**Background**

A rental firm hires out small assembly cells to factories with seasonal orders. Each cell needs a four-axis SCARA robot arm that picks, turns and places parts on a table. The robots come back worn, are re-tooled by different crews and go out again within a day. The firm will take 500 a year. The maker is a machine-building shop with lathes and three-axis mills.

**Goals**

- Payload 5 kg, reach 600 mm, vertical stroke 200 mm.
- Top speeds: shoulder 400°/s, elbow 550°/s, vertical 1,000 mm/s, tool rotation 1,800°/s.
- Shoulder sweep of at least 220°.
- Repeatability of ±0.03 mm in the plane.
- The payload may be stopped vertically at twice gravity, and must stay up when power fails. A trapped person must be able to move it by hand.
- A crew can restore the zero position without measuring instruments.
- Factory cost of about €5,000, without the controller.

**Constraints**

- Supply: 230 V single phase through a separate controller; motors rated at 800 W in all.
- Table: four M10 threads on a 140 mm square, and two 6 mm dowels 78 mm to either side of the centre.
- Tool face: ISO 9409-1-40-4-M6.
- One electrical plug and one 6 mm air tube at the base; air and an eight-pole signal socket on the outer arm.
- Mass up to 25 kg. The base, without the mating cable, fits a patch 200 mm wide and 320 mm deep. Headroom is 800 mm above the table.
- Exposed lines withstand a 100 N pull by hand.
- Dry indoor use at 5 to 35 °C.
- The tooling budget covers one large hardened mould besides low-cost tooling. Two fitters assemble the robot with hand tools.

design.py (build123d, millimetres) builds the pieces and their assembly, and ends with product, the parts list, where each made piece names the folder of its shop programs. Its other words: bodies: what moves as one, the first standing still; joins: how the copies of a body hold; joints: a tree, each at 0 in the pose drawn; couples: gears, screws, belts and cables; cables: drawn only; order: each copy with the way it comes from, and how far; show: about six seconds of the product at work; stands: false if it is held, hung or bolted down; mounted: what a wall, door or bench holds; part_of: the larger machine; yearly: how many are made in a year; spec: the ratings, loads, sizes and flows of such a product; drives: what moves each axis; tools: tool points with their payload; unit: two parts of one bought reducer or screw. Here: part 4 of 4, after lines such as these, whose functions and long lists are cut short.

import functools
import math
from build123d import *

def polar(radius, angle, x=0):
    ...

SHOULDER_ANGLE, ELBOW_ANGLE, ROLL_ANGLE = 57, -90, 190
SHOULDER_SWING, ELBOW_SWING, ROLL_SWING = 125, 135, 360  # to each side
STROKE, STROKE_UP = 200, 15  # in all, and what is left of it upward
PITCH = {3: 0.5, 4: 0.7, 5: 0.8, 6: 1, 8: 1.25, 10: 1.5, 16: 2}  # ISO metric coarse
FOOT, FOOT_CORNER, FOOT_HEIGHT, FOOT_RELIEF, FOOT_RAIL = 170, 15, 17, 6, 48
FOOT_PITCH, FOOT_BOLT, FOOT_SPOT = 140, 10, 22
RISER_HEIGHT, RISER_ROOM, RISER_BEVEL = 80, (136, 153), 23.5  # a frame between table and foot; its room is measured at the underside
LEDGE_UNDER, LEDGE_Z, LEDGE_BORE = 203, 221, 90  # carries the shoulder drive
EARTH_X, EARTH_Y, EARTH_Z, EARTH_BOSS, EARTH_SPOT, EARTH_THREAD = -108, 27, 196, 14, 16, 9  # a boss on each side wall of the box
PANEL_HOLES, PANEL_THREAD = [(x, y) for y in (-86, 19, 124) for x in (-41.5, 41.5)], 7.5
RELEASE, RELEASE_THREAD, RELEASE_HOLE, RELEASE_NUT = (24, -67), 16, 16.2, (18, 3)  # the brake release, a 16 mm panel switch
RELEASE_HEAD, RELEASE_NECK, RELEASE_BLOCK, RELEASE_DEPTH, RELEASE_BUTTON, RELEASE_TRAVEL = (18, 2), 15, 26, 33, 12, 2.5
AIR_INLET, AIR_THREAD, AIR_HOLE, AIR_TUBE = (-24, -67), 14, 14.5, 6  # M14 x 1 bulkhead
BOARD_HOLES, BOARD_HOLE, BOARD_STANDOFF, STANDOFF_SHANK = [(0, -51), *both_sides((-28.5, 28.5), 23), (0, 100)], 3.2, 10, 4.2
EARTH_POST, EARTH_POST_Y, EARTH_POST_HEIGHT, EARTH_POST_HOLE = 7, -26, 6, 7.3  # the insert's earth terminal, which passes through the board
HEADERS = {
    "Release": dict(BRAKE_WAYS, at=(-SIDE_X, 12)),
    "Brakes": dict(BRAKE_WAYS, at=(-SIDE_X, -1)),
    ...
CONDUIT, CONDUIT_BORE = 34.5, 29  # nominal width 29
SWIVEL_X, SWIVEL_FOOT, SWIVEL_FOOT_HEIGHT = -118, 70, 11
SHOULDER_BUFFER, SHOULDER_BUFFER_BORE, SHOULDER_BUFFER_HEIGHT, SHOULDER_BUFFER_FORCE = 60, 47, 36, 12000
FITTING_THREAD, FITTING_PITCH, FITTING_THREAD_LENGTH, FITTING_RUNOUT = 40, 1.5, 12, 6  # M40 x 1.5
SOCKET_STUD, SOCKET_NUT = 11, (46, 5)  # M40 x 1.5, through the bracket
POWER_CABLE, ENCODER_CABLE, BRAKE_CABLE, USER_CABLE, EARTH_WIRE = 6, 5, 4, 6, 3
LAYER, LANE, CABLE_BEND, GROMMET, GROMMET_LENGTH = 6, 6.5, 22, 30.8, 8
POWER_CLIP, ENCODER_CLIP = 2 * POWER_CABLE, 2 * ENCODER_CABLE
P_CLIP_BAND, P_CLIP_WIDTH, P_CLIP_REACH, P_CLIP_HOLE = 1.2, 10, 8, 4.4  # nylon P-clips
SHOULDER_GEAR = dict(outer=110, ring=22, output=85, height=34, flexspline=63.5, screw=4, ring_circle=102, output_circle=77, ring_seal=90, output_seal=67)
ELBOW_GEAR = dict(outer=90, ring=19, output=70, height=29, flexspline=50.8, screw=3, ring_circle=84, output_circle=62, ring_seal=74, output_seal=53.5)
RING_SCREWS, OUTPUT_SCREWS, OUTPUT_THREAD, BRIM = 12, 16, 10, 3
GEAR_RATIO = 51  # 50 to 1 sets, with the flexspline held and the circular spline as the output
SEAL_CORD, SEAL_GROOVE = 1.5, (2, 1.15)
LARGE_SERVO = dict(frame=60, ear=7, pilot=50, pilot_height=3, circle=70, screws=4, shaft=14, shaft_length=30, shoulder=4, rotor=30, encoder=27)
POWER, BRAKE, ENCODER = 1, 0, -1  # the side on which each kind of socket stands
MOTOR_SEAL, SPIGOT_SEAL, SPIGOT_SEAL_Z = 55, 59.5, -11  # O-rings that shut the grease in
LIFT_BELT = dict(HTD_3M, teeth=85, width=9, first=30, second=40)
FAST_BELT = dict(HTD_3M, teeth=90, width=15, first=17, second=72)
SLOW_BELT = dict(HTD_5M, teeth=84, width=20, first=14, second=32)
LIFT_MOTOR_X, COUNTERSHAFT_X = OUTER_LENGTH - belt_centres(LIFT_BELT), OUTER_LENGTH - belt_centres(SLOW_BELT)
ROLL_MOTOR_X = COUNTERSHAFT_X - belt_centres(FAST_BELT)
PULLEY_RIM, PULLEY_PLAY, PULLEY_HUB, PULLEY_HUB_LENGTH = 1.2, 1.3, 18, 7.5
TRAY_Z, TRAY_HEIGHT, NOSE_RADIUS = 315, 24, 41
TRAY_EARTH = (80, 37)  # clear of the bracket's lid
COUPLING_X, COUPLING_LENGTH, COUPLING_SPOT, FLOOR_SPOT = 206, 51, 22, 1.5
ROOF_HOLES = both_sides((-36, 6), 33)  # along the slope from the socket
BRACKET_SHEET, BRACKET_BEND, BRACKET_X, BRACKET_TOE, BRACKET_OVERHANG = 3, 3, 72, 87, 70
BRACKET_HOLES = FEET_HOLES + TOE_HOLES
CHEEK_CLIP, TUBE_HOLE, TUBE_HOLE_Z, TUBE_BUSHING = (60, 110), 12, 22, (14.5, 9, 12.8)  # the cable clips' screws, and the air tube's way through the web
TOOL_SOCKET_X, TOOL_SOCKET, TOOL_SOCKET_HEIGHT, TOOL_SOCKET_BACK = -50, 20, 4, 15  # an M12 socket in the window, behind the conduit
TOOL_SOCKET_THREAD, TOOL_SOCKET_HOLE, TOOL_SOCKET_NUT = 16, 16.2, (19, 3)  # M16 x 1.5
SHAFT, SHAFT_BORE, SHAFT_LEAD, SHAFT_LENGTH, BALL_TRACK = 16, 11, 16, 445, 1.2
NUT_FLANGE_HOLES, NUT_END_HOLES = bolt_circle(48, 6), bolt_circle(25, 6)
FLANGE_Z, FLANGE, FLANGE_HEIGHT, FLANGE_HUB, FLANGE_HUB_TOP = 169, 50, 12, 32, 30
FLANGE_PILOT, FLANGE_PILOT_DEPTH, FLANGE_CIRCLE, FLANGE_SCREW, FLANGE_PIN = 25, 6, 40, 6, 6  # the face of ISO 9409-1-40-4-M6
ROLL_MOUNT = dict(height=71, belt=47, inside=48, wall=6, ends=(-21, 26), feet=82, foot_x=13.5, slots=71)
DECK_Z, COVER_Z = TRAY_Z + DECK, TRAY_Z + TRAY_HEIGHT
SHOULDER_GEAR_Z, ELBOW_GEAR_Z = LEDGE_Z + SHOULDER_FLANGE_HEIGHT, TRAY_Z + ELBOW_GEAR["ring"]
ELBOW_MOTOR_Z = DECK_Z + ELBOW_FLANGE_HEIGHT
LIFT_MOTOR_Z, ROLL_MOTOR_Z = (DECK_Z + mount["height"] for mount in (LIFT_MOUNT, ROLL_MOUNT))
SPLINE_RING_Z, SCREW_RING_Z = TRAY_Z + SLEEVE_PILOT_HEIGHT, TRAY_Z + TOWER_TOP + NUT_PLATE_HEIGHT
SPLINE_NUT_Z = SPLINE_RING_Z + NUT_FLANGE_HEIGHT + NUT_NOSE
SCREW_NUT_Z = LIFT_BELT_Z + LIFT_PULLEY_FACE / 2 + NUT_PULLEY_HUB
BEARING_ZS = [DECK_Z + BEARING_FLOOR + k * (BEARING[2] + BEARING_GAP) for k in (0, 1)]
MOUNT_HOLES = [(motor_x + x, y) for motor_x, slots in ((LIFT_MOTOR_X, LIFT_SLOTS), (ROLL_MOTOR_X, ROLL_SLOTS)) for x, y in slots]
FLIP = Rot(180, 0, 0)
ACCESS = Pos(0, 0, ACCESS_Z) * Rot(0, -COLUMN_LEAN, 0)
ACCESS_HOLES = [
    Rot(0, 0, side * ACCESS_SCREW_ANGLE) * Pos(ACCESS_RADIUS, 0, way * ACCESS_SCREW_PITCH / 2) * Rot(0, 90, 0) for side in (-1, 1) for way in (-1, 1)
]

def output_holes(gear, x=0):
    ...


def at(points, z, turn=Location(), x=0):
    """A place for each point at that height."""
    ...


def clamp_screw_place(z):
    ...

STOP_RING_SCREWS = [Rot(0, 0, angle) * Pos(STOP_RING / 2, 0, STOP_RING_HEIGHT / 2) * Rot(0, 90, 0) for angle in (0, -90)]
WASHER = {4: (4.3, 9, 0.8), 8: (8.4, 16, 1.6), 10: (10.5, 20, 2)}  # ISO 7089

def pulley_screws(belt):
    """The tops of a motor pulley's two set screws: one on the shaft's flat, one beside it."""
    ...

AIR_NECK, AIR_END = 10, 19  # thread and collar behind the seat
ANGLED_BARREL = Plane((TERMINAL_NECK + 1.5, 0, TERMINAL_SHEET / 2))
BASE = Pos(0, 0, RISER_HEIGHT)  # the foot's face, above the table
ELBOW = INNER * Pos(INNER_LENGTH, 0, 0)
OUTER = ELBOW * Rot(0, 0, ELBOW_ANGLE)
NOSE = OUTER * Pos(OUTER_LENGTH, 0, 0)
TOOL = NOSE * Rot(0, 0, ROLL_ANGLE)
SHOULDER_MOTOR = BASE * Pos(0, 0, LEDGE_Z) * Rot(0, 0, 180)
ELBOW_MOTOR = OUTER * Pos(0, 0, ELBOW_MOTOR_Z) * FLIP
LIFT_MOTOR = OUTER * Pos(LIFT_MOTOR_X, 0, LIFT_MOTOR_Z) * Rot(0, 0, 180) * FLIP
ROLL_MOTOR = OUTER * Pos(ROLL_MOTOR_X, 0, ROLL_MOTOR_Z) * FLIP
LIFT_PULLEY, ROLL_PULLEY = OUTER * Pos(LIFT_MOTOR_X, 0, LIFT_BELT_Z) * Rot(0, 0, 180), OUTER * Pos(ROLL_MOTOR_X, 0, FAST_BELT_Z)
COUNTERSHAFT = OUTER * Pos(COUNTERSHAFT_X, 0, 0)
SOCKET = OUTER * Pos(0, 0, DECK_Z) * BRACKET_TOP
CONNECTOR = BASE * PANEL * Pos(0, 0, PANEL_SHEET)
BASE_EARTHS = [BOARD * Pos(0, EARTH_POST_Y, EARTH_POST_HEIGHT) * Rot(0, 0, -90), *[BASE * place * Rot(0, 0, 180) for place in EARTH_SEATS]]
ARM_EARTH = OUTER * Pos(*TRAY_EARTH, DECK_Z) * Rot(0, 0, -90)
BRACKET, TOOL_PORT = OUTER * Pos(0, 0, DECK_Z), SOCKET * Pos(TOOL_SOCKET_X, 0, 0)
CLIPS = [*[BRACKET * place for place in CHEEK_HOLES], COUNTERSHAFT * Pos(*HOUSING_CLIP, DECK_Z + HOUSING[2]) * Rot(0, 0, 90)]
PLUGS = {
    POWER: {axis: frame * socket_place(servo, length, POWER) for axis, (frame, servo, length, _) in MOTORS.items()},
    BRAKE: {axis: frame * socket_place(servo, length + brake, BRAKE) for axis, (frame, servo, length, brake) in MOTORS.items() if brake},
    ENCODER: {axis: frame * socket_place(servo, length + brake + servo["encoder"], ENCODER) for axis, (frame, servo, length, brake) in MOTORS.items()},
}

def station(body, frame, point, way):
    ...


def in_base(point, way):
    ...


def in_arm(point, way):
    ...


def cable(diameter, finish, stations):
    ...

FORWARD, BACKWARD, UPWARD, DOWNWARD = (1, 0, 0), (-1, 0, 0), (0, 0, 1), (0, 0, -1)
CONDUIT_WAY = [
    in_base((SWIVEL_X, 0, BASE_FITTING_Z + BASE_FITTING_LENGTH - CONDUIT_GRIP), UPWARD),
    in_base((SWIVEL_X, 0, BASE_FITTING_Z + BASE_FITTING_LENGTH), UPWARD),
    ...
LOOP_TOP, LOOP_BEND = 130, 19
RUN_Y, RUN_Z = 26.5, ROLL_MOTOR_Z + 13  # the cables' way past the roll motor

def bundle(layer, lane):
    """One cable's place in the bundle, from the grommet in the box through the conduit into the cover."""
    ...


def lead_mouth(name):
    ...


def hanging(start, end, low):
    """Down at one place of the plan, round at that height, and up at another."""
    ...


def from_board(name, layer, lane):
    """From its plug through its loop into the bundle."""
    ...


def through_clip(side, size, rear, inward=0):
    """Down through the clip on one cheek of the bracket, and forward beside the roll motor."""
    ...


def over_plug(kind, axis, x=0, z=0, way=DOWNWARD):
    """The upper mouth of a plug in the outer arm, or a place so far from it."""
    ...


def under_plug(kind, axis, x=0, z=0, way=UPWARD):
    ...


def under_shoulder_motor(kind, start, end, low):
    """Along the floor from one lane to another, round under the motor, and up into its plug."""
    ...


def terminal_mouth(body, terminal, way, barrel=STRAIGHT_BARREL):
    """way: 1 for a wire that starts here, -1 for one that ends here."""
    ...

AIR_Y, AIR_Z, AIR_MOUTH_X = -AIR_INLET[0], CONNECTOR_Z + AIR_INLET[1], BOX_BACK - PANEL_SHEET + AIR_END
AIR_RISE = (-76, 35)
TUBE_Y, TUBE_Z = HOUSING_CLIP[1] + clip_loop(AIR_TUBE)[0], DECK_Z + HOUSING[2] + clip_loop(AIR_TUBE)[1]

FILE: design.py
AIR_WAY = [  # it passes under the roll drive, held by the bushing and by the clip on the countershaft's housing
    in_base((AIR_MOUTH_X - 10, AIR_Y, AIR_Z), FORWARD),
    in_base((AIR_MOUTH_X, AIR_Y, AIR_Z), FORWARD),
    in_base((AIR_RISE[0] - CABLE_BEND, AIR_RISE[1], AIR_Z), FORWARD),
    in_base((*AIR_RISE, AIR_Z + CABLE_BEND), UPWARD),
    in_base((*AIR_RISE, LOOP_TOP), UPWARD),
    *bundle(-1, 0),
    in_arm((BRACKET_X - 18, 0, DECK_Z + 110), DOWNWARD),
    in_arm((BRACKET_X - BRACKET_SHEET - CABLE_BEND + 2, 0, DECK_Z + TUBE_HOLE_Z + CABLE_BEND), DOWNWARD),
    in_arm((BRACKET_X - BRACKET_SHEET, 0, DECK_Z + TUBE_HOLE_Z), FORWARD),
    in_arm((BRACKET_X + 10, 0, DECK_Z + TUBE_HOLE_Z), FORWARD),
    in_arm((ROLL_MOTOR_X + ROLL_MOUNT["ends"][1], TUBE_Y - 6, TUBE_Z + 2), (1, 0.3, 0)),
    *[in_arm((COUNTERSHAFT_X + end * P_CLIP_WIDTH / 2, TUBE_Y, TUBE_Z), FORWARD) for end in (-1, 1)],
    in_arm((COUPLING_X - 6, TUBE_Y / 2 + 1, TUBE_Z - 3), (0.62, -0.62, -0.48)),
    in_arm((COUPLING_X, 0, TRAY_Z + AIR_END), DOWNWARD),
    in_arm((COUPLING_X, 0, TRAY_Z + AIR_END - 10), DOWNWARD),
]
USER_BEND = (-TOOL_SOCKET_X - LAYER) / 2
USER_WAY = [
    *from_board("User", 1, 0),
    station("outer arm", TOOL_PORT, (2 * USER_BEND, 0, -TOOL_SOCKET_BACK), DOWNWARD),
    station("outer arm", TOOL_PORT, (USER_BEND, 0, -TOOL_SOCKET_BACK - USER_BEND), BACKWARD),
    station("outer arm", TOOL_PORT, (0, 0, -TOOL_SOCKET_BACK), UPWARD),
]
SHOULDER_POWER_WAY = [in_base(lead_mouth("Shoulder power"), FORWARD), *under_shoulder_motor(POWER, 19, 12, 30)]
SHOULDER_ENCODER_WAY = [
    in_base(lead_mouth("Shoulder encoder"), FORWARD),
    in_base(lead_mouth("Shoulder encoder") + (LOOP_BEND, 7, -LOOP_BEND), DOWNWARD),
    in_base((lead_mouth("Shoulder encoder").X + LOOP_BEND, -16, 55), DOWNWARD),
    *under_shoulder_motor(ENCODER, -12, 0, 21),
]
ELBOW_POWER_WAY = [*from_board("Elbow power", 1, -1), over_plug(POWER, "Elbow")]
ELBOW_ENCODER_WAY = [*from_board("Elbow encoder", 1, 1), over_plug(ENCODER, "Elbow")]
ROLL_POWER_WAY = [*from_board("Roll power", 0, -1.5), *through_clip(-1, POWER_CLIP, -POWER_CABLE / 2), under_plug(POWER, "Roll")]
ROLL_ENCODER_WAY = [
    *from_board("Roll encoder", 0, 1.5), *through_clip(1, ENCODER_CLIP, -ENCODER_CABLE / 2),
    in_arm((ROLL_MOTOR_X + 32, 21, RUN_Z + 26), UPWARD), under_plug(ENCODER, "Roll"),
]
LIFT_POWER_WAY = [
    *from_board("Lift power", 0, -0.5), *through_clip(-1, POWER_CLIP, POWER_CABLE / 2), in_arm((ROLL_MOTOR_X + 30, -RUN_Y, RUN_Z - POWER_CABLE / 2), FORWARD),
    over_plug(POWER, "Lift", -CABLE_BEND, CABLE_BEND, (1, 0.2, 0)), over_plug(POWER, "Lift"),
]
LIFT_ENCODER_WAY = [
    *from_board("Lift encoder", 0, 0.5), *through_clip(1, ENCODER_CLIP, ENCODER_CABLE / 2),
    under_plug(ENCODER, "Lift", -CABLE_BEND, -50, (1, -0.3, 0)), under_plug(ENCODER, "Lift", 0, -28), under_plug(ENCODER, "Lift"),
]
BRAKE_WAY = [
    *from_board("Brakes", -1, -1), *through_clip(-1, POWER_CLIP, 0, BRAKE_CABLE),
    in_arm((ROLL_MOTOR_X + 18, BRAKE_CABLE - RUN_Y, RUN_Z), FORWARD), under_plug(BRAKE, "Roll", 10, -36, (-0.1, 0.3, 1)), under_plug(BRAKE, "Roll"),
]
BRAKE_LINK = [over_plug(BRAKE, "Roll", way=UPWARD), over_plug(BRAKE, "Roll", CABLE_BEND, CABLE_BEND, FORWARD), over_plug(BRAKE, "Lift")]
RELEASE_END = (BASE.inverse() * CONNECTOR * Pos(*RELEASE, -RELEASE_DEPTH)).position
RELEASE_WAY = [
    in_base(RELEASE_END, FORWARD),
    in_base((RELEASE_END.X + 26, -38, RELEASE_END.Z + 26), UPWARD),
    in_base((RELEASE_END.X + 26, -38, lead_mouth("Release").Z - 26), UPWARD),
    in_base(lead_mouth("Release"), BACKWARD),
]
BASE_EARTH_WAY = [
    terminal_mouth("base", BASE_EARTHS[0], 1),
    *hanging((terminal_mouth("base", BASE_EARTHS[0], 1)[1].position.X, 0), (-90, -1), 32),
    in_base((-90, -1, 100), UPWARD),
    terminal_mouth("base", BASE_EARTHS[1], -1),
]
ARM_EARTH_WAY = [
    terminal_mouth("base", BASE_EARTHS[2], 1),
    *hanging((EARTH_X - 3, EARTH_Y), (SWIVEL_X - LAYER, LANE), 158),
    *bundle(-1, 1),
    *through_clip(1, ENCODER_CLIP, 0, EARTH_WIRE)[:2],
    in_arm((CHEEK_CLIP[0] + 5, TRAY_EARTH[1] - 9, DECK_Z + 60), (1, 0, -1)),
    terminal_mouth("outer arm", ARM_EARTH, -1, ANGLED_BARREL),
]


# The list of pieces

BLUE, WHITE = "#2590b5 paint", "#f2f2f0 paint"
CAST, BAR, SECTION, SHEET = "aluminium A356", "aluminium 6061-T6", "aluminium 6063-T6", "steel DC01"


def copies(name, last, first=1):
    return [f"{name}-{k}" for k in range(first, last + 1)]


def one_each(*names):
    return [f"{name}-1" for name in names]


def threads(places, size, depth, pitch=None, male=False):
    ends = [(place.position, (place * Pos(0, 0, -depth)).position) for place in places]
    return [{"male": male, "d": size, "pitch": pitch or PITCH[size], "from": list(start), "to": list(end)} for start, end in ends]


def made(name, material, finish, **more):
    return {name: {"folder": name.lower().replace(" ", "_"), "material": material, "finish": finish, **more}}


def bought(name, title, finish, material, grams, **more):
    return {name: {"bought": title, "finish": finish, "material": material, "grams": grams, **more}}


def servo(axis, title, grams, **rotor):
    stator, shaft, encoder = grams
    return {
        **bought(f"{axis} motor stator", title, "black paint", "aluminium", stator),
        **bought(f"{axis} motor rotor", title, "steel", "steel", shaft, **rotor),
        **bought(f"{axis} encoder", title, "black plastic", "PBT-GF30", encoder),
    }


def reducer(axis, title, gear, grams):
    generator, flexspline, outer, spline = grams
    return {
        **bought(f"{axis} wave generator", title, "steel", "steel", generator),
        **bought(f"{axis} flexspline", title, "steel", "steel", flexspline),
        **bought(f"{axis} bearing ring", title, "blackened steel", "steel", outer),
        **bought(f"{axis} circular spline", title, "blackened steel", "steel", spline, threads=threads(at(output_holes(gear), gear["height"]), gear["screw"], OUTPUT_THREAD)),
        f"{axis} brim seal": {"bought": f"ORING {gear['ring_seal']}x{SEAL_CORD}"},
        f"{axis} output seal": {"bought": f"ORING {gear['output_seal']}x{SEAL_CORD}"},
    }


def pulley_title(belt, end):
    return f"HTD {belt['pitch']}M pulley, {belt[end]} teeth, for a {belt['width']} mm belt"


def pulley_threads(belt):
    return threads([Rot(0, 0, angle) * Pos(PULLEY_HUB / 2, 0, pulley_screws(belt)[0].position.Z) * Rot(0, 90, 0) for angle in (0, 90)], 4, 5)


def belt(name, sizes, grams):
    title = f"timing belt HTD {sizes['pitch']}M, {sizes['width']} wide, endless, {sizes['teeth'] * sizes['pitch']} long, {sizes['teeth']} teeth"
    return bought(name, title, "black rubber", "rubber CR", grams)


def p_clip(name, size, grams):
    return bought(name, f"nylon P-clip {size} mm, {P_CLIP_WIDTH} wide, M4, black", "black plastic", "PA6", grams, flexible=True)


def board_connector(name, ways, pitch, volts, amps, **_):
    rating = f"{ways} ways at {pitch}, {volts} V {amps} A, code {list(HEADERS).index(name) + 1}"
    return {
        **bought(f"{name} header", f"shrouded board header, {rating}", "green plastic", "PBT-GF30", round(ways * pitch / 8, 1)),
        **bought(f"{name} plug", f"latching crimp plug, {rating}", "green plastic", "PBT-GF30", round(ways * pitch / 5, 1)),
    }


def panel_nut(name, size, pitch, flats, height, grams):
    title = f"thin panel nut M{size}x{pitch}, hexagon {flats}, {height} thick, brass"
    return bought(name, title, "nickel", "brass", grams, threads=threads([Pos(0, 0, height)], size, height, pitch))


# All screws in the drives, on the shaft, at the stops and in the swivel's foot go in with medium threadlocker, and so does the socket's nut.
SCREWS = {
    "ISO4762 M3x6": ["Board screw"],
    "ISO4762 M3x10": ["End ring screw", "Nut flange screw"],
    "ISO4762 M3x16": ["Nut plate screw", "Nut pulley screw"],
    "ISO4762 M3x20": ["Elbow output screw"],
    "ISO4762 M3x25": ["Sleeve screw"],
    "ISO4762 M3x40": ["Elbow ring screw"],
    "ISO4762 M4x8": ["Connector screw", "Earth screw"],
    "ISO4762 M4x12": ["Bracket screw", "Clamp screw", "Shaft motor screw", "Shoulder motor screw"],
    "ISO4762 M4x14": ["Elbow motor screw"],
    "ISO4762 M4x20": ["Housing screw", "Mount screw", "Shoulder output screw"],
    "ISO4762 M4x40": ["Shoulder ring screw"],
    "ISO4762 M5x12": ["Generator screw"],
    "ISO4762 M5x16": ["Swivel screw"],
    "ISO4762 M16x25": ["Stop screw"],
    "ISO7380 M3x6": ["Roof screw"],
    "ISO7380 M3x8": ["Access screw"],
    "ISO7380 M4x8": ["Clip screw"],
    "ISO7380 M4x10": ["Panel screw"],
    "ISO7380 M4x12": ["Cover screw"],
    "ISO10642 M3x8": ["Cap screw"],
    "ISO4026 M3x4": ["Stop ring screw"],
    "ISO4026 M4x5": ["Pulley set screw"],
    "ISO4026 M4x8": ["Flange set screw", "Collar set screw"],
    "ISO7089 M4": ["Slot washer"],
    "ISO7089 M8": ["Countershaft washer"],
    "ISO7089 M10": ["Foot washer"],
    "ISO7040 M8": ["Countershaft nut"],
    "ISO2338 3x10": ["Dowel"],
    "ISO2338 8x16": ["Pulley stub"],
    "ISO2338 6x16": ["Riser pin"],
    "STANDOFF M3x10": ["Board standoff"],
    f"ORING {MOTOR_SEAL}x{SEAL_CORD}": ["Motor seal"],
    f"ORING {SPIGOT_SEAL}x{SEAL_CORD}": ["Spigot seal"],
    "BEARING 6000": ["Bearing outer ring", "Bearing inner ring"],
    "BEARING 608": ["Pulley bearing outer ring", "Pulley bearing inner ring"],
}
SCREW_SPLINE = "ball screw spline set 16 x 16, hollow shaft 445 long, with rotary screw nut and rotary spline nut"
MAIN_CONNECTOR = "heavy-duty connector size 10B, bulkhead housing with two levers, three male modules with solder pins (12, 12 and 20 contacts) and earth post, 250 V 10 A"
RELEASE_SWITCH = "panel push button 16 mm, momentary, flush, 3 A"
BRAKED_SERVO = "AC servo motor 230 V 100 W, 0.32 N m, up to 6000 rpm, 40 mm flange, with 24 V 0.35 N m spring brake, thermal protector and 17-bit multi-turn encoder"
BASE_FITTING = "straight conduit fitting M40x1.5, nominal width 29, with strain relief and sealing ring"
SHAFT_END_THREAD = threads([Pos(0, 0, LARGE_SERVO["shaft_length"])], 5, 12)
FITTING_STUD = threads([Location()], FITTING_THREAD, FITTING_THREAD_LENGTH, FITTING_PITCH, male=True)
AIR_STUD = threads([Location()], AIR_THREAD, AIR_NECK, 1, male=True)
PIECES = {
    **made("Pedestal", CAST, BLUE),
    **made("Riser", CAST, BLUE),
    **made("Access plate", SHEET, BLUE),
    **made("Connector plate", SHEET, BLUE),
    **made("Junction board", "FR4", "green"),
    **made("Guard ring", "acetal (POM)", "black plastic"),
    **made("Swivel foot", "steel C45", "zinc steel"),
    **made("Swivel stem", BAR, "aluminium"),
    **made("Shoulder motor flange", BAR, "aluminium"),
    **made("Elbow motor flange", BAR, "aluminium"),
    **made("Generator washer", "steel C45", "blackened steel"),
    **made("Inner arm", CAST, WHITE),
    **made("Shoulder cap", "aluminium 5052-H32", WHITE),
    **made("Elbow cap", "aluminium 5052-H32", WHITE),
    **made("Tray", CAST, BLUE),
    **made("Cover", "ABS", "#f2f2f0 plastic"),
    **made("Conduit bracket", "mild steel S235", "zinc steel"),
    **made("Conduit socket", BAR, "black paint"),
    **made("Sleeve", BAR, BLUE),
    **made("End ring", BAR, "aluminium"),
    **made("Nut plate", BAR, "aluminium"),
    **made("Screw nut pulley", BAR, "aluminium"),
    **made("Spline nut pulley", BAR, "aluminium"),
    **made("Lift motor mount", SECTION, "aluminium"),
    **made("Roll motor mount", SECTION, "aluminium"),
    **made("Countershaft housing", BAR, "aluminium"),
    **made("Countershaft", "steel C45", "steel"),
    **made("Bearing spacer", "steel C45", "steel"),
    **made("Tool flange", "steel C45", "nickel"),
    **made("Stop collar", "steel C45", "blackened steel"),
    **made("Stop ring", "steel C45", "#7a4b36 paint"),
    **{name: {"bought": title} for title, names in SCREWS.items() for name in names},
    **bought(
        "Foot bolt", f"socket-head table bolt M{FOOT_BOLT}, class 12.9", "blackened steel", "steel", 83, hosted=True,
        threads=threads([Location()], FOOT_BOLT, RISER_HEIGHT + FOOT_HEIGHT + WASHER[FOOT_BOLT][2], male=True),
    ),
    **servo("Shoulder", "AC servo motor 230 V 400 W, 1.27 N m, 60 mm flange, with shaft seal, thermal protector and 17-bit multi-turn encoder", (850, 350, 100), threads=SHAFT_END_THREAD),
    **servo("Elbow", "AC servo motor 230 V 200 W, 0.64 N m, 60 mm flange, with shaft seal, thermal protector and 17-bit multi-turn encoder", (560, 240, 100), threads=SHAFT_END_THREAD),
    **servo("Lift", BRAKED_SERVO, (320, 140, 50)),
    **bought("Lift brake", BRAKED_SERVO, "black paint", "steel", 190),
    **servo("Roll", BRAKED_SERVO, (320, 140, 50)),
    **bought("Roll brake", BRAKED_SERVO, "black paint", "steel", 190),
    **reducer("Shoulder", "strain wave reducer, hat type, size 25, 50 to 1, with Oldham coupling and crossed roller bearing", SHOULDER_GEAR, (210, 140, 480, 480)),
    **reducer("Elbow", "strain wave reducer, hat type, size 20, 50 to 1, with Oldham coupling and crossed roller bearing", ELBOW_GEAR, (130, 90, 290, 300)),
    **bought("Motor key", "round-ended key, 5 square, 20 long", "steel", "steel", 4),
    **bought("Countershaft key", "round-ended key, 3 square, 16 long", "steel", "steel", 1.1),
    **bought("Circlip", "bore circlip DIN 472 26 x 1.2, groove 27.2 x 1.3", "blackened steel", "spring steel", 1.6),
    **bought("Swivel bush", "flanged composite bush 35 x 39 x 16, flange 47", "tin", "mild steel strip with sintered bronze and PTFE lining", 36),
    **bought("Swivel shim", "shim ring 35 x 45 x 1, steel, DIN 988", "steel", "steel", 4.9),
    **bought("Swivel circlip", "shaft circlip DIN 471 35 x 1.5, groove 33 x 1.6", "blackened steel", "spring steel", 4.1),
    **bought("Shoulder buffer", "urethane buffer sleeve 60 x 47 x 36, 90 Shore A", "#d8d2bc plastic", "TPU", 47),
    **bought("Stop buffer", "urethane buffer sleeve 37 x 23.6 x 23, 90 Shore A", "#8f7d3a plastic", "TPU", 17),
    **bought("Lift buffer", "urethane buffer washer 24.4 x 17 x 5, 90 Shore A", "black rubber", "TPU", 1.4),
    **bought("Collar buffer", "urethane buffer washer 30 x 15.6 x 6, 90 Shore A", "black rubber", "TPU", 3.7),
    **bought("Wiper", "rod wiper 16 x 22 x 4", "black rubber", "rubber NBR", 1),
    **bought("Shaft", SCREW_SPLINE, "steel", "steel", 316),
    **bought("Nut bearing ring", SCREW_SPLINE, "steel", "steel", 90),
    **bought("Screw nut", SCREW_SPLINE, "steel", "steel", 120, threads=threads(at(NUT_END_HOLES, SCREW_NUT_Z - SCREW_RING_Z, FLIP), 3, 8)),
    **bought("Spline nut", SCREW_SPLINE, "steel", "steel", 100, threads=threads(at(NUT_END_HOLES, SPLINE_NUT_Z - SPLINE_RING_Z), 3, 8)),
    **bought("Lift motor pulley", f"flanged {pulley_title(LIFT_BELT, 'first')}, bore 8, hub 18", "aluminium", "aluminium", 24, threads=pulley_threads(LIFT_BELT)),
    **bought(
        "Roll motor pulley", f"flanged {pulley_title(FAST_BELT, 'first')}, stepped bore 8 H7 and 8 N7, hub 18", "aluminium", "aluminium", 11,
        threads=pulley_threads(FAST_BELT),
    ),
    **bought("Countershaft pinion", f"flanged {pulley_title(SLOW_BELT, 'first')}, bore 10 with keyway, steel", "blackened steel", "steel", 43),
    **bought("Countershaft wheel", f"plain {pulley_title(FAST_BELT, 'second')}, bore 10 with keyway", "aluminium", "aluminium", 100),
    **belt("Lift belt", LIFT_BELT, 5),
    **belt("Fast roll belt", FAST_BELT, 9),
    **belt("Slow roll belt", SLOW_BELT, 28),
    **bought("Motor plug", "keyed servo motor plug, angled, 4 contacts, 250 V 10 A", "black plastic", "PBT-GF30", 5),
    **bought("Brake plug", "keyed servo brake plug, angled, 2 contacts, 50 V 3 A", "black plastic", "PBT-GF30", 4),
    **bought("Encoder plug", "keyed servo encoder plug, angled, round nose, 7 contacts, 50 V 1 A", "black plastic", "PBT-GF30", 5),
    **{piece: entry for name, sizes in HEADERS.items() for piece, entry in board_connector(name, **sizes).items()},
    **bought("Brake release switch", RELEASE_SWITCH, "stainless steel", "stainless steel 304", 13.7, threads=threads([Location()], RELEASE_THREAD, RELEASE_NECK, 1, male=True)),
    **bought("Brake release button", RELEASE_SWITCH, "stainless steel", "stainless steel 304", 2.3),
    **p_clip("Power cable clip", POWER_CLIP, 1),
    **p_clip("Encoder cable clip", ENCODER_CLIP, 0.9),
    **p_clip("Air tube clip", AIR_TUBE, 0.7),
    **bought("Tube bushing", "nylon snap bushing for a 12 mm hole in 3 mm sheet, bore 9", "black plastic", "PA6", 0.5),
    **bought("Earth terminal", "bare earth lug for an M4 screw, 1.5 mm2", "tin", "copper", 1),
    **bought("Arm earth terminal", "bare angled earth lug for an M4 screw, 1.5 mm2", "tin", "copper", 1),
    **bought("Lock washer", "toothed lock washer DIN 6797 A for M4", "zinc steel", "spring steel", 0.1),
    **bought("Harness grommet", "split strain relief grommet, cable clamp for ten cables in a 30 mm bore", "black rubber", "rubber NBR", 5),
    **bought("Connector housing", MAIN_CONNECTOR, "#8d9092 paint", "aluminium", 70),
    **bought(
        "Connector insert", MAIN_CONNECTOR, "grey plastic", "PC", 60,
        threads=threads([Pos(0, EARTH_POST_Y, -BOARD_STANDOFF - EARTH_POST_HEIGHT) * FLIP], 4, EARTH_THREAD),
    ),
    **bought("Connector lever", MAIN_CONNECTOR, "zinc steel", "steel", 20),
    **bought("Air inlet", "push-in bulkhead union for 6 mm tube, M14x1", "nickel", "brass", 20, threads=AIR_STUD),
    **bought("Air coupling", "quick coupling socket, bulkhead M14x1, push-in for 6 mm tube", "nickel", "brass", 80, threads=AIR_STUD),
    **bought(
        "Tool socket", "M12 panel socket with an M16x1.5 neck, 8 contacts, 24 V 2 A", "nickel", "brass", 22,
        threads=threads([Location()], TOOL_SOCKET_THREAD, TOOL_SOCKET_BACK, 1.5, male=True),
    ),
    **panel_nut("Air nut", AIR_THREAD, 1, 17, 3, 3),
    **panel_nut("Tool socket nut", TOOL_SOCKET_THREAD, 1.5, *TOOL_SOCKET_NUT, 3),
    **panel_nut("Brake release nut", RELEASE_THREAD, 1, *RELEASE_NUT, 2),
    **panel_nut("Socket nut", FITTING_THREAD, FITTING_PITCH, *SOCKET_NUT, 24),
    **bought("Base fitting", BASE_FITTING, "black plastic", "PA6", 55, threads=FITTING_STUD),
    **bought("Base fitting ring", BASE_FITTING, "white plastic", "PA6", 1),
    **bought("Arm fitting", "straight conduit fitting M40x1.5, nominal width 29, with strain relief and locking ring", "black plastic", "PA6", 50, threads=FITTING_STUD),
}


# The order of assembly


def put(names, way=None, travel=60, frame=BASE):
    step = {"put": one_each(names) if isinstance(names, str) and names[0] != "@" else [names] if isinstance(names, str) else names}
    return {**step, "from": list(Plane(frame * Plane((0, 0, 0), z_dir=way).location).z_dir), "travel": travel} if way else step


def laid_in(name):
    # An endless belt is hung in loosely before the motor, mount or housing over it goes on, and only slipped onto its pulleys at this step
    return {"put": one_each(name), "in_place": "wound"}


def group(name, *steps):
    return {"group": name, "steps": list(steps)}


def motor(axis):
    return one_each(f"{axis} motor stator", f"{axis} motor rotor", f"{axis} encoder")


def arm_drive(axis, k, frame, *more):
    """A motor with its flange and wave generator, and the greased reducer with its seals."""
    return [
        group(
            f"{axis} drive",
            put(motor(axis)),
            put([f"Motor key-{k}"], FORWARD, 40, frame),
            put([f"Motor seal-{k}"], UPWARD, 40, frame),
            put(f"{axis} motor flange", UPWARD, 50, frame),
            *more,
            put(copies(f"{axis} motor screw", 4), DOWNWARD, 140, frame),
            put(f"{axis} wave generator", UPWARD, 50, frame),
            put([f"Generator washer-{k}"], UPWARD, 30, frame),
            put([f"Generator screw-{k}"], UPWARD, 40, frame),
        ),
        group(
            f"{axis} reducer",
            put(one_each(f"{axis} flexspline", f"{axis} bearing ring", f"{axis} circular spline")),
            put(f"{axis} brim seal", DOWNWARD, 20, frame),
            put(f"{axis} output seal", UPWARD, 20, frame),
        ),
    ]


def pulley_set_screws(first, frame, belt):
    return [put([f"Pulley set screw-{k}"], UPWARD, 50, frame * place) for k, place in enumerate(pulley_screws(belt), first)]


def motor_plugs(*axes):
    return [put([copy], UPWARD, 8, PLUGS[kind][axis]) for copy, kind, axis in PLUG_COPIES if axis in axes]


def earth_screw(k, terminal, way, travel):
    return [put([name], way, travel) for name in (f"Lock washer-{k}", terminal, f"Earth screw-{k}")]


PLUG_NAMES, PLUG_HOSTS = {POWER: "Motor plug", BRAKE: "Brake plug", ENCODER: "Encoder plug"}, {POWER: "motor stator", BRAKE: "brake", ENCODER: "encoder"}
PLUG_COPIES = [(f"{PLUG_NAMES[kind]}-{k + 1}", kind, axis) for kind, places in PLUGS.items() for k, axis in enumerate(places)]
PULLEY_BEARING = one_each("Pulley bearing outer ring", "Pulley bearing inner ring")
OUTER_ARM_STEPS = [
    put("Tray"),
    put(["Dowel-4", *copies("Dowel", 7, 6)], UPWARD),
    put(["Dowel-5", *one_each("Stop screw", "Air coupling")], DOWNWARD),
    put("Stop buffer", DOWNWARD),
    put(["Air nut-2"], UPWARD),
    *arm_drive("Elbow", 2, ELBOW_MOTOR, put("Spigot seal", DOWNWARD, 30)),
    put("@Elbow drive", UPWARD, 90),
    put("@Elbow reducer", DOWNWARD),
    put(copies("Elbow ring screw", RING_SCREWS), DOWNWARD),
    group(
        "spline housing",
        put("Sleeve"),
        put(["Nut bearing ring-1", "Spline nut-1"], UPWARD),
        put(copies("Nut flange screw", 6), UPWARD),
        put("Spline nut pulley", UPWARD),
        put(copies("Nut pulley screw", 6), UPWARD),
    ),
    put("@spline housing", DOWNWARD),
    put(copies("Sleeve screw", 6), DOWNWARD, 100),
    group(
        "countershaft unit",
        put("Countershaft housing"),
        put(["Bearing outer ring-1", "Bearing inner ring-1"], UPWARD),
        put("Bearing spacer", UPWARD),
        put(["Bearing outer ring-2", "Bearing inner ring-2"], UPWARD),
        put("Circlip", UPWARD),
        group("pinion shaft", put("Countershaft"), put(["Countershaft key-1"], FORWARD, 20, OUTER), put("Countershaft pinion", UPWARD, 90)),
        put("@pinion shaft", DOWNWARD, 90),
        put(["Countershaft key-2"], FORWARD, 40, OUTER),
        put("Air tube clip", UPWARD),
        put(["Clip screw-3"], UPWARD),
    ),
    put("@countershaft unit", UPWARD, 90),
    laid_in("Slow roll belt"),
    put(copies("Slot washer", 12, 9), UPWARD),
    put(copies("Housing screw", 4), UPWARD, 80),
    put("Countershaft wheel", UPWARD),
    put("Countershaft washer", UPWARD),
    put("Countershaft nut", UPWARD),
    group(
        "screw nut unit",
        put("Nut plate"),
        put(["Nut bearing ring-2", "Screw nut-1", "Shaft-1"], UPWARD, 230),  # the nut never leaves its shaft
        put(copies("Nut flange screw", 12, 7), UPWARD, 250),
        put("Screw nut pulley", DOWNWARD, 210),
        put(copies("Nut pulley screw", 12, 7), DOWNWARD, 210),
    ),
    put("@screw nut unit", UPWARD, 230),
    put(copies("Nut plate screw", 5), UPWARD, 280),
    group(
        "Lift drive",
        put(motor("Lift") + one_each("Lift brake")),
        put("Lift motor mount", DOWNWARD, 40),
        put(copies("Shaft motor screw", 2), UPWARD, 140),
        put("Lift motor pulley", DOWNWARD, 40),
        *pulley_set_screws(1, LIFT_PULLEY, LIFT_BELT),
    ),
    put("@Lift drive", UPWARD, 100),
    laid_in("Lift belt"),
    put("Roll motor mount", UPWARD, 100),
    group(
        "Roll drive",
        put(motor("Roll") + one_each("Roll brake")),
        group("roll pulley", put("Roll motor pulley"), put("Pulley stub", DOWNWARD, 20), put(PULLEY_BEARING, DOWNWARD, 20)),
        put("@roll pulley", DOWNWARD, 40),
        *pulley_set_screws(3, ROLL_PULLEY, FAST_BELT),
    ),
    put("@Roll drive", UPWARD, 100),
    put(copies("Shaft motor screw", 4, 3), UPWARD, 140),
    laid_in("Fast roll belt"),
    put(copies("Slot washer", len(MOUNT_HOLES)), UPWARD, 200),
    put(copies("Mount screw", len(MOUNT_HOLES)), UPWARD, 210),
    *motor_plugs("Elbow", "Roll", "Lift"),
    group(
        "conduit mount",
        put("Conduit bracket"),
        put("Conduit socket", UPWARD, 30, SOCKET),
        {"put": ["Socket nut-1"], "path": [list(Plane(SOCKET).z_dir * -8.5), list(Plane(SOCKET).x_dir * -120)]},
        put("Tool socket", UPWARD, 30, SOCKET),
        put("Tool socket nut", DOWNWARD, 30, SOCKET),
        put("Tube bushing", FORWARD, 30, OUTER),
    ),
    put("@conduit mount", UPWARD, 200),
    put(copies("Bracket screw", len(BRACKET_HOLES)), UPWARD, 220),
    *earth_screw(4, "Arm earth terminal-1", UPWARD, 220),
    *[put(name, UPWARD, 30, place) for name, place in zip(("Power cable clip", "Encoder cable clip"), CLIPS)],
    *[put([f"Clip screw-{k + 1}"], UPWARD, 30, CLIPS[k]) for k in (0, 1)],
    put("Collar buffer", UPWARD),
    put("Stop collar", UPWARD),
    put(["Clamp screw-2", "Collar set screw-1"], UPWARD, 40, TOOL * clamp_screw_place(0)),
    group("wiper ring", put("End ring"), put("Wiper", UPWARD, 20), put("Lift buffer", DOWNWARD, 20)),
    put("@wiper ring", DOWNWARD, 80),
    put(copies("End ring screw", 3), DOWNWARD, 80),
    put("Stop ring", DOWNWARD),
    *[put([f"Stop ring screw-{k + 1}"], UPWARD, 30, TOOL * place) for k, place in enumerate(STOP_RING_SCREWS)],
    put("Tool flange", DOWNWARD),
    put(["Clamp screw-1", "Flange set screw-1"], UPWARD, 50, TOOL * clamp_screw_place(0)),
]
ORDER = [
    put("Riser"),
    put(copies("Riser pin", 2), UPWARD),
    put("Pedestal", UPWARD),
    put(copies("Foot washer", 4), UPWARD, 250),
    put(copies("Foot bolt", 4), UPWARD, 270),
    put(["Dowel-1"], UPWARD),
    *arm_drive("Shoulder", 1, SHOULDER_MOTOR),
    put("@Shoulder drive", UPWARD, 180),
    put("@Shoulder reducer", UPWARD),
    put(copies("Shoulder ring screw", RING_SCREWS), UPWARD),
    put("Guard ring", UPWARD),
    group("inner arm", put("Inner arm"), put(["Dowel-2"], DOWNWARD), put(["Dowel-3"], UPWARD)),
    put("@inner arm", UPWARD),
    put(copies("Shoulder output screw", OUTPUT_SCREWS), UPWARD),
    put("Shoulder cap", UPWARD),
    put(copies("Cap screw", 4), UPWARD),
    group("outer arm", *OUTER_ARM_STEPS),
    put("@outer arm", UPWARD),
    put(copies("Elbow output screw", OUTPUT_SCREWS), DOWNWARD),
    put("Elbow cap", DOWNWARD),
    put(copies("Cap screw", 8, 5), DOWNWARD),
    put(["Harness grommet-2"], UPWARD, 50, SOCKET),
    put("Arm fitting", UPWARD, 40, SOCKET),
    put("Cover", UPWARD, 320),  # the conduit's other end is still free, and passes the window with its fitting and plugs
    put(copies("Cover screw", 4), UPWARD, 330),
    put(copies("Roof screw", len(ROOF_HOLES)), UPWARD, 90, SOCKET),
    group(
        "swivel",
        put("Swivel foot"),
        put(["Swivel bush-1"], UPWARD, 30),
        put(["Swivel bush-2"], DOWNWARD, 30),
        put("Swivel stem", UPWARD, 80),
        put("Swivel shim", DOWNWARD, 20),
        put("Swivel circlip", DOWNWARD, 20),
    ),
    put("@swivel", UPWARD),
    put(copies("Swivel screw", 4), UPWARD, 100),
    put("Shoulder buffer", UPWARD, 80),
    put(one_each("Base fitting", "Base fitting ring"), UPWARD),
    {"put": ["Harness grommet-1"], "path": [[0, 0, -2 * GROMMET_LENGTH], [-80, 0, 0]]},
    put(["Motor plug-1", "Encoder plug-1"], BACKWARD, 130),
    *[step for k in (2, 3) for step in earth_screw(k, f"Earth terminal-{k}", BACKWARD, 60)],
    group(
        "rear panel",
        put("Connector plate"),
        put(copies("Board standoff", len(BOARD_HOLES)), BACKWARD, 30),
        put(one_each("Connector housing", "Connector insert") + copies("Connector lever", 2), BACKWARD),
        put(copies("Connector screw", 4), BACKWARD),
        put("Air inlet", BACKWARD),
        put("Air nut", FORWARD),
        put(one_each("Brake release switch", "Brake release button"), BACKWARD),
        put("Brake release nut", FORWARD),
        group("board", put("Junction board"), put([f"{name} header-1" for name in HEADERS], FORWARD, 20)),
        put("@board", FORWARD),
        put(copies("Board screw", len(BOARD_HOLES)), FORWARD),
        *earth_screw(1, "Earth terminal-1", FORWARD, 30),
        put([f"{name} plug-1" for name in HEADERS], FORWARD, 20),
    ),
    put("@rear panel", BACKWARD),
    put(copies("Panel screw", len(PANEL_HOLES)), BACKWARD),
    put("Access plate", FORWARD, 40, ACCESS),
    *[put([f"Access screw-{k + 1}"], UPWARD, 30, ACCESS * place) for k, place in enumerate(ACCESS_HOLES)],
]


# What moves as one

BODIES = {
    "base": one_each("Pedestal", "Riser"),
    "shoulder rotor": one_each("Shoulder motor rotor", "Shoulder wave generator", "Motor key", "Generator washer", "Generator screw"),

    "inner arm": [
        *one_each("Inner arm", "Shoulder cap", "Elbow cap", "Shoulder circular spline", "Elbow circular spline", "Shoulder output seal", "Elbow output seal"),
        *copies("Cap screw", 8), *copies("Shoulder output screw", OUTPUT_SCREWS), *copies("Elbow output screw", OUTPUT_SCREWS), *copies("Dowel", 3, 2),
    ],
    "outer arm": [
        *one_each("Tray", "Cover", "Conduit bracket", "Conduit socket", "Arm fitting", "Tool socket", "Tool socket nut", "Air coupling", "Sleeve", "End ring", "Wiper"),
        *one_each("Elbow motor stator", "Elbow encoder", "Elbow motor flange", "Elbow flexspline", "Elbow bearing ring", "Elbow brim seal", "Nut plate"),
        *one_each("Lift motor stator", "Lift brake", "Lift encoder", "Roll motor stator", "Roll brake", "Roll encoder", "Countershaft housing", "Circlip"),
        *one_each("Lift belt", "Fast roll belt", "Slow roll belt"), "Air nut-2", "Arm earth terminal-1", "Lock washer-4", "Earth screw-4", "Harness grommet-2",
        *one_each("Socket nut", "Spigot seal", "Stop screw", "Stop buffer", "Lift buffer"), "Motor seal-2",
        *one_each("Tube bushing", "Power cable clip", "Encoder cable clip", "Air tube clip"), *copies("Clip screw", len(CLIPS)),
        *copies("Elbow ring screw", RING_SCREWS), *copies("Elbow motor screw", 4), *copies("Dowel", 7, 4), *copies("Cover screw", 4), *copies("Bracket screw", len(BRACKET_HOLES)),
        *copies("Roof screw", 4), *copies("Sleeve screw", 6), *copies("End ring screw", 3), *copies("Nut plate screw", 5), *copies("Nut bearing ring", 2),
        *copies("Nut flange screw", 12), *one_each("Lift motor mount", "Roll motor mount", "Pulley bearing outer ring"), *copies("Slot washer", 12),
        *copies("Mount screw", len(MOUNT_HOLES)), *copies("Housing screw", 4), *copies("Shaft motor screw", 4), *copies("Bearing outer ring", 2),
        *[copy for copy, _, axis in PLUG_COPIES if axis != "Shoulder"],
    ],
    "elbow rotor": [*one_each("Elbow motor rotor", "Elbow wave generator"), "Motor key-2", "Generator washer-2", "Generator screw-2"],
    "spline nut": [*one_each("Spline nut", "Spline nut pulley"), *copies("Nut pulley screw", 6)],
    "shaft": [
        *one_each("Shaft", "Tool flange", "Flange set screw", "Stop collar", "Collar set screw", "Collar buffer", "Stop ring"),
        *copies("Clamp screw", 2), *copies("Stop ring screw", 2),
    ],
    "screw nut": [*one_each("Screw nut", "Screw nut pulley"), *copies("Nut pulley screw", 12, 7)],
    "lift rotor": [*one_each("Lift motor rotor", "Lift motor pulley"), *copies("Pulley set screw", 2)],
    "countershaft": [
        *one_each("Countershaft", "Countershaft pinion", "Countershaft wheel", "Countershaft washer", "Countershaft nut", "Bearing spacer"),
        *copies("Countershaft key", 2), *copies("Bearing inner ring", 2),
    ],
    "roll rotor": [*one_each("Roll motor rotor", "Roll motor pulley", "Pulley stub", "Pulley bearing inner ring"), *copies("Pulley set screw", 4, 3)],
    "release button": ["Brake release button-1"],
}


def hinge(name, on, moves, frame, z, swing=None, stands=0):
    joint = {"name": name, "type": "hinge", "on": on, "moves": moves, "at": [frame.position.X, frame.position.Y, RISER_HEIGHT + z], "axis": list(UPWARD)}
    return {**joint, "range": [-swing - stands, swing - stands]} if swing else joint


product = {
    "name": "Four-axis SCARA robot, 5 kg, 600 mm",
    "yearly": 500,
    "pieces": PIECES,
    "bodies": BODIES,
    "joins": [
        *[[f"Dowel-{k + 1}", host, "press"] for k, host in enumerate(one_each("Pedestal", "Inner arm", "Inner arm", *["Tray"] * 4))],
        *[[standoff, "Connector plate-1", "press"] for standoff in copies("Board standoff", len(BOARD_HOLES))],
        *[[bush, "Swivel foot-1", "press"] for bush in copies("Swivel bush", 2)],
        ["Guard ring-1", "Pedestal-1", "press"],
        *[[pin, "Riser-1", "press"] for pin in copies("Riser pin", 2)],
        ["Shoulder buffer-1", "Swivel foot-1", "press"],
        ["Stop buffer-1", "Stop screw-1", "press"],
        ["Lift buffer-1", "End ring-1", "press"],
        ["Collar buffer-1", "Shaft-1", "press"],
        ["Connector insert-1", "Junction board-1", "solder"],
        *[[f"{name} header-1", "Junction board-1", "solder"] for name in HEADERS],
        *[[f"{name} plug-1", f"{name} header-1", "press"] for name in HEADERS],
        *[[copy, f"{axis} {PLUG_HOSTS[kind]}-1", "press"] for copy, kind, axis in PLUG_COPIES],  # each also has a latch, which is not drawn
        ["Pulley stub-1", "Roll motor pulley-1", "press"],
        ["Pulley bearing inner ring-1", "Pulley stub-1", "press"],
        *[[ring, "Countershaft housing-1", "press"] for ring in copies("Bearing outer ring", 2)],
        ["Harness grommet-1", "Pedestal-1", "press"],
        ["Harness grommet-2", "Conduit socket-1", "press"],
        ["Wiper-1", "End ring-1", "press"],
        ["Circlip-1", "Countershaft housing-1", "snap"],
        ["Swivel circlip-1", "Swivel stem-1", "snap"],
        ["Tube bushing-1", "Conduit bracket-1", "snap"],
        ["Tool flange-1", "Shaft-1", "clamp"],
        ["Stop collar-1", "Shaft-1", "clamp"],
    ],
    "joints": [
        # The controller bars the tool from the space behind the box, where the connector, its hood and the controller's cable stand.
        hinge("shoulder", "base", "inner arm", BASE, SHOULDER_GEAR_Z + SHOULDER_GEAR["ring"] / 2, SHOULDER_SWING, SHOULDER_ANGLE),
        # With the shoulder beyond 85 degrees, the conduit's base fitting stands between the elbow's swing and its stop:
        # there the controller slows the elbow, so that it can't coast past the swing.
        hinge("elbow", "inner arm", "outer arm", ELBOW, ELBOW_GEAR_Z - ELBOW_GEAR["ring"] / 2, ELBOW_SWING, ELBOW_ANGLE),
        hinge("roll", "outer arm", "spline nut", NOSE, SPLINE_RING_Z, ROLL_SWING, ROLL_ANGLE),
        # At the end of its stroke the flange is 16 under the foot: on the riser of 80, a tool of 60 can use the whole stroke.
        {**hinge("lift", "spline nut", "shaft", NOSE, SPLINE_RING_Z), "type": "slide", "range": [STROKE_UP - STROKE, STROKE_UP]},
        hinge("shoulder rotor", "base", "shoulder rotor", BASE, LEDGE_Z),
        hinge("elbow rotor", "outer arm", "elbow rotor", ELBOW, ELBOW_MOTOR_Z),
        hinge("screw nut", "outer arm", "screw nut", NOSE, SCREW_RING_Z),
        hinge("lift rotor", "outer arm", "lift rotor", LIFT_MOTOR, LIFT_MOTOR_Z),
        hinge("countershaft", "outer arm", "countershaft", COUNTERSHAFT, BEARING_ZS[1]),
        hinge("roll rotor", "outer arm", "roll rotor", ROLL_MOTOR, ROLL_MOTOR_Z),
        {
            "name": "brake release", "type": "slide", "on": "base", "moves": "release button",
            "at": list((CONNECTOR * Pos(*RELEASE, 0)).position), "axis": list(FORWARD), "range": [0, RELEASE_TRAVEL],
        },
    ],
    "couples": [
        {"follows": "shoulder rotor", "drive": "shoulder", "ratio": GEAR_RATIO, "between": one_each("Shoulder wave generator", "Shoulder circular spline"), "unit": True},
        {"follows": "elbow rotor", "drive": "elbow", "ratio": -GEAR_RATIO, "between": one_each("Elbow wave generator", "Elbow flexspline"), "unit": True},
        {"follows": "screw nut", "drive": "lift", "ratio": -360 / SHAFT_LEAD, "between": one_each("Screw nut", "Shaft"), "unit": True},
        {"follows": "lift rotor", "drive": "screw nut", "between": one_each("Lift motor pulley", "Screw nut pulley"), "belt": "Lift belt-1"},
        {"follows": "countershaft", "drive": "roll", "between": one_each("Countershaft pinion", "Spline nut pulley"), "belt": "Slow roll belt-1"},
        {"follows": "roll rotor", "drive": "countershaft", "between": one_each("Roll motor pulley", "Countershaft wheel"), "belt": "Fast roll belt-1"},
    ],
    "drives": [
        {"joint": "shoulder", "by": motor("Shoulder")[:2], "rated": 39, "peak": 98, "speed": 400},
        {"joint": "elbow", "by": motor("Elbow")[:2], "rated": 24, "peak": 56, "speed": 550},
        {"joint": "lift", "by": motor("Lift")[:2], "rated": 147, "peak": 440, "speed": 1000, "brake": True, "with": "roll"},
        # The load would screw the shaft down through the held screw nut with 0.14 N m, so roll is braked too, with 3.4 N m.
        {"joint": "roll", "by": motor("Roll")[:2], "rated": 2.8, "peak": 8, "speed": 1800, "brake": True},
    ],
    "tools": [{"on": "Tool flange-1", "at": [NOSE.position.X, NOSE.position.Y, RISER_HEIGHT + FLANGE_Z], "payload_kg": 5}],
    # The controller stands in a cabinet of its own, and all its rails come in at the connector on the box (contacts for 10 A).
    # The junction board leads them to one coded plug for each cable, with 6 mm or more between the 230 V copper and that of the other rails.
    # Motor rail: 230 V 1 kW single phase, through a 10 A breaker and two safety contactors to four servo drivers. The two-channel
    #   stop button and the guard inputs open the contactors and the brakes' output. The drivers' dynamic brakes then short the windings.
    #   Shoulder motor: driver 1, 2.8 A rated, 8.4 A peak, 4 x 0.75 mm2. Elbow motor: driver 2, 1.6 A, 4.8 A peak, 4 x 0.75 mm2.
    #   Lift and roll motors: drivers 3 and 4, 1.1 A, 3.3 A peak, 4 x 0.5 mm2 each. Each has three phases and earth in a 12 A plug.
    # Brake rail: 24 V 0.6 A from the controller's brake output to the roll brake and on to the lift brake, 2 x 0.5 mm2; both close without it.
    #   Once they have lifted, the output holds them at 12 V, which leaves 1.8 W of heat in each.
    #   While it is held with the motor rail off, the release button on the rear plate feeds both from the controller's standby 24 V, so the shaft can be moved by hand.
    #   A 24 V 1.2 Ah battery in the controller backs this supply for the button alone. The relays of the lift and roll drivers' dynamic brakes
    #   close without power, so the load sinks slowly.
    #   On the board a diode keeps that 24 V out of the brake output, and a two-way suppressor across the coils clamps their kick and lets them close fast.
    # Encoder rail: 5 V 0.15 A from each driver to its encoder: a supply pair, a data pair, a backup pair and the shield, in a 7-way plug.
    #   Each motor's thermal protector is read by its own encoder and reported on the data pair, and the driver then stops.
    # Backup rail: 3.6 V 0.2 mA from two lithium cells on the board, through diodes and a 50 mA resettable fuse, to the four encoder headers.
    # User rail: 24 V, fused at 2 A, and six signals from the controller's I/O to the tool socket. Air: 6 bar, from the inlet to the coupling.
    # Earth: 1.5 mm2 on screwed lugs, through no plug: from the connector's earth post to the pedestal, and from a second screw there to the tray.
    "cables": [
        cable(CONDUIT, "black plastic", CONDUIT_WAY),  # corrugated conduit, drawn smooth
        *[cable(POWER_CABLE, "orange plastic", way) for way in (SHOULDER_POWER_WAY, ELBOW_POWER_WAY, ROLL_POWER_WAY, LIFT_POWER_WAY)],
        *[cable(ENCODER_CABLE, "green plastic", way) for way in (SHOULDER_ENCODER_WAY, ELBOW_ENCODER_WAY, ROLL_ENCODER_WAY, LIFT_ENCODER_WAY)],
        *[cable(BRAKE_CABLE, "black plastic", way) for way in (BRAKE_WAY, BRAKE_LINK, RELEASE_WAY)],
        cable(USER_CABLE, "grey plastic", USER_WAY),
        cable(AIR_TUBE, "blue plastic", AIR_WAY),
        *[cable(EARTH_WIRE, "#9acd32 plastic", way) for way in (BASE_EARTH_WAY, ARM_EARTH_WAY)],
    ],
    "order": ORDER,
    "show": [
        {"move": {"shoulder": -85, "elbow": 150, "roll": -190}, "seconds": 1.4},
        {"move": {"lift": -150}, "seconds": 0.6},
        {"move": {"lift": 0}, "seconds": 0.6},
        {"move": {"shoulder": -10, "elbow": 10, "roll": 80}, "seconds": 1.4},
        {"move": {"lift": -150}, "seconds": 0.6},
        {"move": {"roll": -10}, "seconds": 0.4},
        {"move": {"lift": 0}, "seconds": 0.6},
        {"move": {"shoulder": 0, "elbow": 0, "roll": 0}, "seconds": 0.6},
    ],
    "stands": False,
    "mounted": one_each("Pedestal", "Riser"),
    "part_of": "assembly cell, to whose table it is bolted",
    "spec": {
        "grams": 24200,
        "volts": 230,
        "watts": 800,
        "loads": [
            {"on": "Tool flange-1", "newtons": 150, "way": list(DOWNWARD)},  # the payload, braked at twice gravity
            {"on": "Arm fitting-1", "newtons": 100, "way": list(BACKWARD)},  # a hand on the conduit
            {"on": "Shoulder buffer-1", "newtons": SHOULDER_BUFFER_FORCE, "way": [*polar(1, SHOULDER_SWING + 90), 0]},  # the arm runs into its stop
        ],
        "mates": [["Tool flange-1", f"PCD {FLANGE_CIRCLE}"], ["Riser-1", f"holes {FOOT_PITCH}"]],
    },
}
